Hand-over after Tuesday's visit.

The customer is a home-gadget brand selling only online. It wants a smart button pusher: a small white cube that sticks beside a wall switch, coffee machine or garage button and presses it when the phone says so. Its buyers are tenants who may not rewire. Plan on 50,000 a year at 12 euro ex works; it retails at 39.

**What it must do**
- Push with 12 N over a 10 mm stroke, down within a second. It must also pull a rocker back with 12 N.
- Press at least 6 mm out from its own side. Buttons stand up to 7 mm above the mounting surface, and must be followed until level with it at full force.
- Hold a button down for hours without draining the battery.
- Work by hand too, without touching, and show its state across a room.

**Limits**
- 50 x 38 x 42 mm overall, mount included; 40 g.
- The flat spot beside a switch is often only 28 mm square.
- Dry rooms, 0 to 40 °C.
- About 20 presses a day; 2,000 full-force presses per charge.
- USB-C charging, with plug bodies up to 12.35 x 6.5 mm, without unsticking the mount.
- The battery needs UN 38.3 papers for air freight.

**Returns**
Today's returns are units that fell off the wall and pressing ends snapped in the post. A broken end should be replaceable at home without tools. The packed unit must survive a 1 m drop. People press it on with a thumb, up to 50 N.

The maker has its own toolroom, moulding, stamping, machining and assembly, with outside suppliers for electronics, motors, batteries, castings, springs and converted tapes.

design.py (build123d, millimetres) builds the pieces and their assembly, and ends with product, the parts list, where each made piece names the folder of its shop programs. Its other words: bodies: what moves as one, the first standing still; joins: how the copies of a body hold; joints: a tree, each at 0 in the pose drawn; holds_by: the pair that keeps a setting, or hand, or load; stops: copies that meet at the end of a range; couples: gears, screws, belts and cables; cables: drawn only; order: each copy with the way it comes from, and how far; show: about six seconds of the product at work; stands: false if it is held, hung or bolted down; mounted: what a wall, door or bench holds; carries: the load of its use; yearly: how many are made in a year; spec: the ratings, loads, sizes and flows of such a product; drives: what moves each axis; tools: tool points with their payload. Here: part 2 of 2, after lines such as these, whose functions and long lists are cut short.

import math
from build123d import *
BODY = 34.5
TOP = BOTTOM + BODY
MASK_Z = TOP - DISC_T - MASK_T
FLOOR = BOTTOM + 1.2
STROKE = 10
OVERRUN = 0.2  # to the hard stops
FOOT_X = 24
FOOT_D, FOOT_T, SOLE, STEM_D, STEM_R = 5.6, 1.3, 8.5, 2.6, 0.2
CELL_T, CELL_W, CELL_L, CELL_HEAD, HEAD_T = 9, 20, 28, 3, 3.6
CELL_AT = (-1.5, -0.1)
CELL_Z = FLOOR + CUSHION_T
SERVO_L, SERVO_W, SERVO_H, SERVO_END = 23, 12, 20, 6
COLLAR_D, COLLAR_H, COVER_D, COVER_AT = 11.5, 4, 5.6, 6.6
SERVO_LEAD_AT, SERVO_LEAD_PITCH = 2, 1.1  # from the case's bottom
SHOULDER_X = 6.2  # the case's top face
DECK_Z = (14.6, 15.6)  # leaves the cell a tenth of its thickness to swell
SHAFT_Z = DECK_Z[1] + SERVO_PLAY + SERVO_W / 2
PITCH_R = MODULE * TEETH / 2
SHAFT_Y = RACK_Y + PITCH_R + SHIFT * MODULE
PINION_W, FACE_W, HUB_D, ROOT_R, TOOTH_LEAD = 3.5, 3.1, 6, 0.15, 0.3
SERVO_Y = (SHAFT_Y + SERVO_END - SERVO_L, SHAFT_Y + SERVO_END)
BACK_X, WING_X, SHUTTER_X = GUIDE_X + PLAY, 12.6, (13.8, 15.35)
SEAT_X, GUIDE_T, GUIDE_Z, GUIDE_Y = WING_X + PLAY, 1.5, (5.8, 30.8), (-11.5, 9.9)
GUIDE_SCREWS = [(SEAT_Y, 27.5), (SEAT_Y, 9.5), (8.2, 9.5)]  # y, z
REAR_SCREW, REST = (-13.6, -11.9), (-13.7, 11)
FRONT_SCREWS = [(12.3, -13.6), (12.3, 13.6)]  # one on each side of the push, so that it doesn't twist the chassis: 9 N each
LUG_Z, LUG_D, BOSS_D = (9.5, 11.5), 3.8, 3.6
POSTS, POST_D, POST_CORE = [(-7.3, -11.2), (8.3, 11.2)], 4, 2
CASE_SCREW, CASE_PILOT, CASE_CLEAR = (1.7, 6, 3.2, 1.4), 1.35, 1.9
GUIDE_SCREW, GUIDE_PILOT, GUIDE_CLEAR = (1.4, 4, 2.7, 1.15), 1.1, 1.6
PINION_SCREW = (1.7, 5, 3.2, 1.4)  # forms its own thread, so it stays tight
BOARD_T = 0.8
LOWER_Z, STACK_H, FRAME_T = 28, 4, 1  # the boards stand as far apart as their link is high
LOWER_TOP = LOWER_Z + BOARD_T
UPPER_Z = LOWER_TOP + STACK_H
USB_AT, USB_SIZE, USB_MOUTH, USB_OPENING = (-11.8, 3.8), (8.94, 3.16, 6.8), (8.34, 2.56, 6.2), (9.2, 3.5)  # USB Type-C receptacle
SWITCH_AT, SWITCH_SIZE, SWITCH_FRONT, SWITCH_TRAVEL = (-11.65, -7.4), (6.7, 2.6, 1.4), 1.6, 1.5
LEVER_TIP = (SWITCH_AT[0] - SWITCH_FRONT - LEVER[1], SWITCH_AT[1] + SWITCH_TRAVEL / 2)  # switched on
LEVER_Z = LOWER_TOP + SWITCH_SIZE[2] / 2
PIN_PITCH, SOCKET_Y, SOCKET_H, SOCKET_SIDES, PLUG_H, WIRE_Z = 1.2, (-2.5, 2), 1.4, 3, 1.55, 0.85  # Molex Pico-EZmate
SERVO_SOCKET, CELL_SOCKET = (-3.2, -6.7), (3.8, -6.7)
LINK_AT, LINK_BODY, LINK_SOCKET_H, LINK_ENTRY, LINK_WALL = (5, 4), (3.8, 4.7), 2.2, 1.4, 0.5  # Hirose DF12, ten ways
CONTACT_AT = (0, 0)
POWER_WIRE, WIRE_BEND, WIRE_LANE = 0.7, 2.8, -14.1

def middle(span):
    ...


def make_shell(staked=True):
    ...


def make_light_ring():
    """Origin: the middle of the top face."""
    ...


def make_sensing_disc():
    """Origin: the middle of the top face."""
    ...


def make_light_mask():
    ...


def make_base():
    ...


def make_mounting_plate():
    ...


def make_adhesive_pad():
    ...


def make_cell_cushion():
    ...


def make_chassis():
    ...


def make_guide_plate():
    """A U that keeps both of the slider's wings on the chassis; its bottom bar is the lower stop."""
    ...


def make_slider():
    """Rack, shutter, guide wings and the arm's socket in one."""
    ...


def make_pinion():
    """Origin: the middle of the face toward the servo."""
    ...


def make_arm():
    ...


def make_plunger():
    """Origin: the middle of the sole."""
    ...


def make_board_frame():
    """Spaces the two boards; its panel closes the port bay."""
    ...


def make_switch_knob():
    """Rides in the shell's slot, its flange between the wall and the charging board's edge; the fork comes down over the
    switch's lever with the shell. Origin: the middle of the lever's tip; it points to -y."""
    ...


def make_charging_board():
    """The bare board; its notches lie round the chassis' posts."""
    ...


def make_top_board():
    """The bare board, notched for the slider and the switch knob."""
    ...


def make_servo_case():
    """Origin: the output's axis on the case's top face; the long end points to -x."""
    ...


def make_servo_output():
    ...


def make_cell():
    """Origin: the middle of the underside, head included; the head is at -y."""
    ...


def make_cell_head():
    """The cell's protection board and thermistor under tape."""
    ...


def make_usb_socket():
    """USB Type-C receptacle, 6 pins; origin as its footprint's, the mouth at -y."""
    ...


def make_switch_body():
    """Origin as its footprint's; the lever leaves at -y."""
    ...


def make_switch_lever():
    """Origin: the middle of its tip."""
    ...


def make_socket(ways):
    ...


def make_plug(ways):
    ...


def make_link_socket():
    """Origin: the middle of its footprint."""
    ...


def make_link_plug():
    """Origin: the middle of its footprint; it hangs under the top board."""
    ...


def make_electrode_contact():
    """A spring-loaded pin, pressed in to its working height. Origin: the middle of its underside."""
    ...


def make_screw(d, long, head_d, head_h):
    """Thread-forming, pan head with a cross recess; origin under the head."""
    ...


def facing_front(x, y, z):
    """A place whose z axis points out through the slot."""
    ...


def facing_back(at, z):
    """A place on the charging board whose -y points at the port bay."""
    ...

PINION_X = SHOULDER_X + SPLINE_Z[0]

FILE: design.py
if __name__ == "__main__":
    case_screw, guide_screw = make_screw(*CASE_SCREW), make_screw(*GUIDE_SCREW)
    socket_3, plug_3 = make_socket(3), make_plug(3)
    on_servo, on_cell = facing_front(SHOULDER_X, SHAFT_Y, SHAFT_Z), Location((*CELL_AT, CELL_Z))
    power_places = [Location((*at, LOWER_TOP)) for at in (SERVO_SOCKET, CELL_SOCKET)]
    screw_seats = [(*REAR_SCREW, DECK_Z[1]), *[(*at, LUG_Z[1]) for at in FRONT_SCREWS], *[(*at, UPPER_Z + BOARD_T) for at in POSTS]]
    assembly = Compound(children=[
        Location() * make_base(),  # Base-1
        Location() * make_shell(),  # Shell-1
        Location((0, 0, TOP)) * make_light_ring(),  # Light ring-1
        Location((0, 0, TOP)) * make_sensing_disc(),  # Sensing disc-1
        Location((0, 0, MASK_Z)) * make_light_mask(),  # Light mask-1
        Location() * make_mounting_plate(),  # Mounting plate-1
        Location() * make_adhesive_pad(),  # Adhesive pad-1
        Location((*CELL_AT, FLOOR)) * make_cell_cushion(),  # Cell cushion-1
        on_cell * make_cell(),  # Cell-1
        on_cell * make_cell_head(),  # Cell head-1
        Location() * make_chassis(),  # Chassis-1
        on_servo * make_servo_case(),  # Servo case-1
        on_servo * make_servo_output(),  # Servo output-1
        facing_front(PINION_X, SHAFT_Y, SHAFT_Z) * make_pinion(),  # Pinion-1
        facing_front(PINION_X + PINION_W, SHAFT_Y, SHAFT_Z) * make_screw(*PINION_SCREW),  # Pinion screw-1
        Location() * make_slider(),  # Slider-1
        Location() * make_guide_plate(),  # Guide plate-1
        *[facing_front(SEAT_X + GUIDE_T, y, z) * guide_screw for y, z in GUIDE_SCREWS],  # Guide screw
        Location() * make_arm(),  # Arm-1
        Location((FOOT_X, 0, SOLE)) * make_plunger(),  # Plunger-1
        Location((0, 0, LOWER_Z)) * make_charging_board(),  # Charging board-1
        facing_back(USB_AT, LOWER_TOP) * make_usb_socket(),  # USB socket-1
        facing_back(SWITCH_AT, LOWER_TOP) * make_switch_body(),  # Switch body-1
        facing_back(LEVER_TIP, LEVER_Z) * make_switch_lever(),  # Switch lever-1
        facing_back(LEVER_TIP, LEVER_Z) * make_switch_knob(),  # Switch knob-1
        *[place * socket_3 for place in power_places],  # Power socket
        *[place * plug_3 for place in power_places],  # Power plug
        Location((*LINK_AT, LOWER_TOP)) * make_link_socket(),  # Link socket-1
        Location((*LINK_AT, UPPER_Z)) * make_link_plug(),  # Link plug-1
        Location() * make_board_frame(),  # Board frame-1
        Location((0, 0, UPPER_Z)) * make_top_board(),  # Top board-1
        Location((*CONTACT_AT, UPPER_Z + BOARD_T)) * make_electrode_contact(),  # Electrode contact-1
        *[Location(at) * case_screw for at in screw_seats],  # Case screw
    ])


def lead(d, colour, *points):
    return {"d": d, "finish": f"{colour} plastic", "through": [["frame", list(at), list(way)] for at, way in points]}


def cell_lead(pin, colour):
    """From the cell's head up the free strip at -y into its plug."""
    x, y = CELL_SOCKET[0] + pin * PIN_PITCH, CELL_AT[1] + (CELL_HEAD - CELL_L) / 2
    plug_y, plug_z = CELL_SOCKET[1] + SOCKET_Y[0], LOWER_TOP + WIRE_Z
    return lead(POWER_WIRE, colour, ((x, y, CELL_Z + (CELL_T + HEAD_T) / 2), (0, 0, 1)),
                ((x, y, plug_z - (plug_y - y)), (0, 0, 1)), ((x, plug_y, plug_z), (0, 1, 0)))


def servo_lead(pin, colour):
    """From the servo's motor end round the board post and up into its plug."""
    x0, z0 = SHOULDER_X - SERVO_H + SERVO_LEAD_AT, SHAFT_Z - pin * SERVO_LEAD_PITCH
    x, plug_y, plug_z = SERVO_SOCKET[0] + pin * PIN_PITCH, SERVO_SOCKET[1] + SOCKET_Y[0], LOWER_TOP + WIRE_Z
    return lead(POWER_WIRE, colour, ((x0, SERVO_Y[0], z0), (0, -1, 0)), ((x0, WIRE_LANE + WIRE_BEND, z0), (0, -1, 0)),
                ((x0 + WIRE_BEND, WIRE_LANE, z0), (1, 0, 0)), ((x - WIRE_BEND, WIRE_LANE, z0), (1, 0, 0)),
                ((x, WIRE_LANE, z0 + WIRE_BEND), (0, 0, 1)), ((x, WIRE_LANE, plug_z - WIRE_BEND), (0, 0, 1)),
                ((x, WIRE_LANE + WIRE_BEND, plug_z), (0, 1, 0)), ((x, plug_y, plug_z), (0, 1, 0)))


def made(folder, material, finish, **more):
    return {"folder": folder, "material": material, "finish": finish, **more}


def bought(name, material, finish, grams, **more):
    return {"bought": name, "material": material, "finish": finish, "grams": grams, **more}


def put(copies, way, travel):
    return {"put": copies, "from": way, "travel": travel}


WHITE = "#f4f4f4 plastic"
SERVO = "hobby servo micro 9 g without ears, 23 x 12 x 24, plastic gears, potentiometer, 4.8 V 0.65 A, 0.157 N m"
CELL = "lithium polymer pouch cell 902025, 3.7 V, 420 mAh, 1.3 A peak, with protection board, thermistor and three leads"
SWITCH = "slide switch SPDT PCM12, surface mount, right angle, 6 V 0.3 A"
ABOVE, BELOW, FRONT, BEHIND = [0, 0, 1], [0, 0, -1], [1, 0, 0], [-1, 0, 0]

product = {
    "name": "Button pusher",
    "yearly": 50000,
    "pieces": {
        "Shell": made("shell", "ABS", WHITE, set=True),
        "Base": made("base", "ABS", WHITE),
        "Light ring": made("light_ring", "PC", "#2f9dff plastic"),
        "Sensing disc": made("sensing_disc", "ABS", WHITE),
        "Light mask": made("light_mask", "copper", "tin"),
        "Mounting plate": made("mounting_plate", "PC-ABS", WHITE),
        "Adhesive pad": made("adhesive_pad", "foam", "light grey foam"),
        "Cell cushion": made("cell_cushion", "foam", "black foam"),
        "Chassis": made("chassis", "PC-ABS", "#dcdcdc plastic"),
        "Guide plate": made("guide_plate", "PC-ABS", "#dcdcdc plastic"),
        "Slider": made("slider", "PA6-GF30", WHITE),
        "Pinion": made("pinion", "acetal (POM)", "#efe8d2 plastic"),
        "Arm": made("arm", "PC-ABS", WHITE),
        "Plunger": made("plunger", "PC-ABS", WHITE),
        "Board frame": made("board_frame", "ABS", WHITE),
        "Switch knob": made("switch_knob", "ABS", WHITE),
        "Charging board": made("charging_board", "FR4", "green"),
        "Top board": made("top_board", "FR4", "white"),
        "Servo case": bought(SERVO, "ABS", "#1f3f9e plastic", 8.1),
        "Servo output": bought(SERVO, "acetal (POM)", "white plastic", 0.3),
        "Cell": bought(CELL, "foil pouch, lithium polymer", "silver foil", 8.2),
        "Cell head": bought(CELL, "circuit board under polyimide tape", "yellow tape", 0.5),
        "USB socket": bought("USB Type-C receptacle USB4125, 6 pins, 5 V 3 A", "stainless steel", "stainless steel", 0.5),
        "Switch body": bought(SWITCH, "tinned steel", "zinc steel", 0.08),
        "Switch lever": bought(SWITCH, "PA6", "black plastic", 0.01),
        "Power socket": bought("Pico-EZmate board socket 78171, 3 ways, 1.2 mm, 2 A", "LCP with brass contacts", "black plastic", 0.04),
        "Power plug": bought("Pico-EZmate keyed crimp plug 78172, 3 ways, 1.2 mm, 2 A", "PA6 with bronze contacts", "#e8e0c8 plastic", 0.04),
        "Link socket": bought("board-to-board receptacle DF12, 10 ways, 0.5 mm, 0.3 A a way", "PA with gilt bronze contacts", "#e8e0c8 plastic", 0.05),
        "Link plug": bought("board-to-board header DF12, 10 ways, 0.5 mm, 4 mm stack, 0.3 A a way", "PA with gilt bronze contacts", "#e8e0c8 plastic", 0.06),
        "Electrode contact": bought("spring-loaded contact pin, surface mount, 3.2 free, 2.6 working height, 0.6 N", "brass", "gold", 0.03),
        "Case screw": {"bought": "TAPPING 1.7x6"},
        "Guide screw": {"bought": "TAPPING 1.4x4"},
        "Pinion screw": {"bought": "TAPPING 1.7x5"},
    },
    "bodies": {
        "frame": ["Base-1"],
        "arm": ["Slider-1", "Arm-1", "Plunger-1"],
        "pinion": ["Servo output-1", "Pinion-1", "Pinion screw-1"],
        "switch": ["Switch lever-1", "Switch knob-1"],  # the knob rides on the lever with 0.2 of play
    },
    "joins": [
        ["Shell-1", "Chassis-1", "snap"],
        ["Shell-1", "Light ring-1", "stake"],
        ["Sensing disc-1", "Light ring-1", "glue"],
        ["Light mask-1", "Sensing disc-1", "glue"],
        ["Mounting plate-1", "Base-1", "snap"],
        ["Adhesive pad-1", "Mounting plate-1", "glue"],  # pad, cushion and mask are self-adhesive
        ["Cell cushion-1", "Base-1", "glue"],
        ["Cell-1", "Cell cushion-1", "glue"],
        ["Servo case-1", "Chassis-1", "snap"],
        ["Arm-1", "Slider-1", "snap"],
        ["Plunger-1", "Arm-1", "glue"],
        *[[copy, "Charging board-1", "solder"] for copy in ("USB socket-1", "Switch body-1", "Power socket-1", "Power socket-2", "Link socket-1")],
        *[[copy, "Top board-1", "solder"] for copy in ("Link plug-1", "Electrode contact-1")],
        *[[f"{kind} plug-{k}", f"{kind} socket-{k}", "press"] for kind, k in (("Power", 1), ("Power", 2), ("Link", 1))],  # the plugs' own latches
    ],
    "joints": [
        {"name": "push", "type": "slide", "on": "frame", "moves": "arm", "at": [middle((BACK_X, WING_X)), 0, SHAFT_Z], "axis": BELOW, "range": [0, STROKE]},
        {"name": "servo", "type": "hinge", "on": "frame", "moves": "pinion", "at": [SHOULDER_X + COLLAR_H / 2, SHAFT_Y, SHAFT_Z], "axis": FRONT},
        {"name": "power", "type": "slide", "on": "frame", "moves": "switch", "at": [*LEVER_TIP, LEVER_Z], "axis": [0, -1, 0],
         "range": [0, SWITCH_TRAVEL], "holds_by": ["Switch lever-1", "Switch body-1"]},
    ],
    "stops": [
        {"joint": "push", "at": -OVERRUN, "between": ["Slider-1", "Chassis-1"]},
        {"joint": "push", "at": STROKE + OVERRUN, "between": ["Slider-1", "Guide plate-1"]},
        {"joint": "power", "at": 0, "between": ["Switch lever-1", "Switch body-1"]},
        {"joint": "power", "at": SWITCH_TRAVEL, "between": ["Switch lever-1", "Switch body-1"]},
    ],
    "couples": [{"follows": "servo", "drive": "push", "ratio": math.degrees(1 / PITCH_R), "between": ["Pinion-1", "Slider-1"]}],
    # A 12 N push takes 17 N at the rack in the greased guide, or 0.072 N m and 0.3 A. The servo's supply is limited to 0.45 A, or
    # 0.109 N m: the foot stalls at 18 N, and at 24 N where the guide is at its slickest. It moves 35 mm/s free and 19 mm/s at 12 N.
    # The drive is cut at the end of every move. A rocker stays by itself; a sprung button is held by friction, which now works
    # against the load: 12 N leave 0.028 N m on the output, and the 260:1 plastic gears need about 0.04 to turn backward.
    "drives": [{"joint": "push", "by": ["Servo case-1", "Servo output-1"], "rated": 13, "peak": 24, "speed": 25, "brake": False}],
    "tools": [{"on": "Plunger-1", "at": [FOOT_X, 0, SOLE], "payload_kg": 1.23}],
    # Rails
    #   VBUS    5 V, 0.25 A, from the USB socket to the charger (BQ21040, which watches the cell's thermistor by the white lead)
    #   VBAT    3.7 V, from the cell by its red and black leads to the boost converter and the power switch; 1.05 A at most, at 3.3 V
    #   +4V8    4.8 V, 0.63 A at most, from the boost converter (TLV61070A, synchronous, open when off) to the limiter, and by the
    #           link to the ring's LEDs and their data buffer, which take 0.13 A in full white
    #   VSERVO  4.8 V, 0.45 A (0.5 at most), from the limiter (BD2242G) by the servo's red lead, and back by its brown one
    #   VSW     3.7 V, 15 mA, from the power switch by the link to the regulator
    #   +3V0    3.0 V, 15 mA, from the regulator on the top board to the radio controller and the hand sensor
    # Servo: its own driver and potentiometer close the loop; the pulse comes by the link and the servo's orange lead.
    # Stall: the limiter's flag comes back by the link, and the controller cuts the drive when it has stood for 0.1 s.
    # The enables of converter and limiter come by the link and are pulled low, so the power switch cuts the drive too.
    # Charge state: by the link, through a diode. Hand sensor: the foil under the disc, its sprung pin, and the chip on the top board.
    # No brake, fan or stop button.
    "cables": [
        *[cell_lead(pin, colour) for pin, colour in zip((-1, 0, 1), ("red", "black", "white"))],
        *[servo_lead(pin, colour) for pin, colour in zip((-1, 0, 1), ("orange", "red", "brown"))],
    ],
    "order": [
        {"put": ["Base-1"]},
        put(["Cell cushion-1"], ABOVE, 15),
        put(["Cell-1", "Cell head-1"], ABOVE, 15),
        put(["Chassis-1"], ABOVE, 15),
        put(["Case screw-1", "Case screw-2", "Case screw-3"], ABOVE, 30),
        {"group": "drive", "steps": [  # in a nest, with the servo live and holding its upper end
            {"put": ["Servo case-1", "Servo output-1"]},
            put(["Pinion-1"], FRONT, 10),
            put(["Pinion screw-1"], FRONT, 10)]},
        put(["@drive"], BEHIND, 34),  # the pinion passes through the keyhole
        put(["Slider-1"], FRONT, 10),  # greased, at its upper stop
        put(["Guide plate-1"], FRONT, 10),
        put(["Guide screw-1", "Guide screw-2", "Guide screw-3"], FRONT, 10),
        {"group": "charger", "steps": [
            {"put": ["Charging board-1"]},
            put(["USB socket-1", "Power socket-1", "Power socket-2", "Link socket-1"], ABOVE, 6),
            put(["Switch body-1", "Switch lever-1"], ABOVE, 6)]},
        put(["@charger"], ABOVE, 10),
        put(["Power plug-1", "Power plug-2"], ABOVE, 8),  # switched off, the cell's plug last
        {"put": ["Board frame-1"], "path": [[-1.5, 0, 0], [-1.5, 0, 12]]},
        {"group": "controller", "steps": [
            {"put": ["Top board-1"]},
            put(["Link plug-1"], BELOW, 5),
            put(["Electrode contact-1"], ABOVE, 5)]},
        put(["@controller"], ABOVE, 8),  # the link mates on the way down
        put(["Case screw-4", "Case screw-5"], ABOVE, 10),  # then the controller finds both stops by the stall flag, and stores the stroke's ends
        {"group": "ring", "steps": [
            {"put": ["Light ring-1"]},
            put(["Sensing disc-1"], ABOVE, 4),
            put(["Light mask-1"], BELOW, 4)]},
        {"group": "cover", "steps": [
            {"put": ["Shell-1"]},
            put(["@ring"], BELOW, 35),
            {"put": ["Switch knob-1"], "path": [[4, 0, 0], [4, 0, -28]]}]},
        put(["@cover"], ABOVE, 35),  # the knob is held by its tip, at the same end of its slot as the lever
        {"group": "finger", "steps": [{"put": ["Arm-1"]}, put(["Plunger-1"], BELOW, 10)]},
        put(["@finger"], FRONT, 10),
        {"group": "mount", "steps": [{"put": ["Mounting plate-1"]}, put(["Adhesive pad-1"], BELOW, 4)]},
        put(["@mount"], FRONT, 32),
    ],
    "show": [
        {"light": True, "seconds": 0.8},
        {"move": {"push": 7.5}, "seconds": 0.6},
        {"move": {"push": 0}, "seconds": 0.6},
        {"move": {"push": STROKE}, "seconds": 1},
        {"move": {"push": STROKE}, "seconds": 0.8},
        {"move": {"push": 3}, "seconds": 0.6},
        {"move": {"push": 7.5}, "seconds": 0.6},
        {"move": {"push": 0}, "seconds": 1},
    ],
    "carries": [{"on": ["Plunger-1"], "newtons": 12, "way": ABOVE}],
    "stands": False,
    "mounted": ["Adhesive pad-1"],
    "spec": {
        "size": [44.9, BODY, TOP],
        "grams": 36,
        "volts": 3.7,
        "work": [{"drive": "servo", "by": "motor", "out": "push", "travel": STROKE, "newtons": 12, "rated": 109}],
        "loads": [{"on": "Plunger-1", "newtons": newtons, "way": way, "at": [FOOT_X, 0, SOLE]}
                  for newtons, way in ((26, ABOVE), (12, BELOW))],  # stalled on a button at the limiter's highest current, and pulling a rocker
    },
}
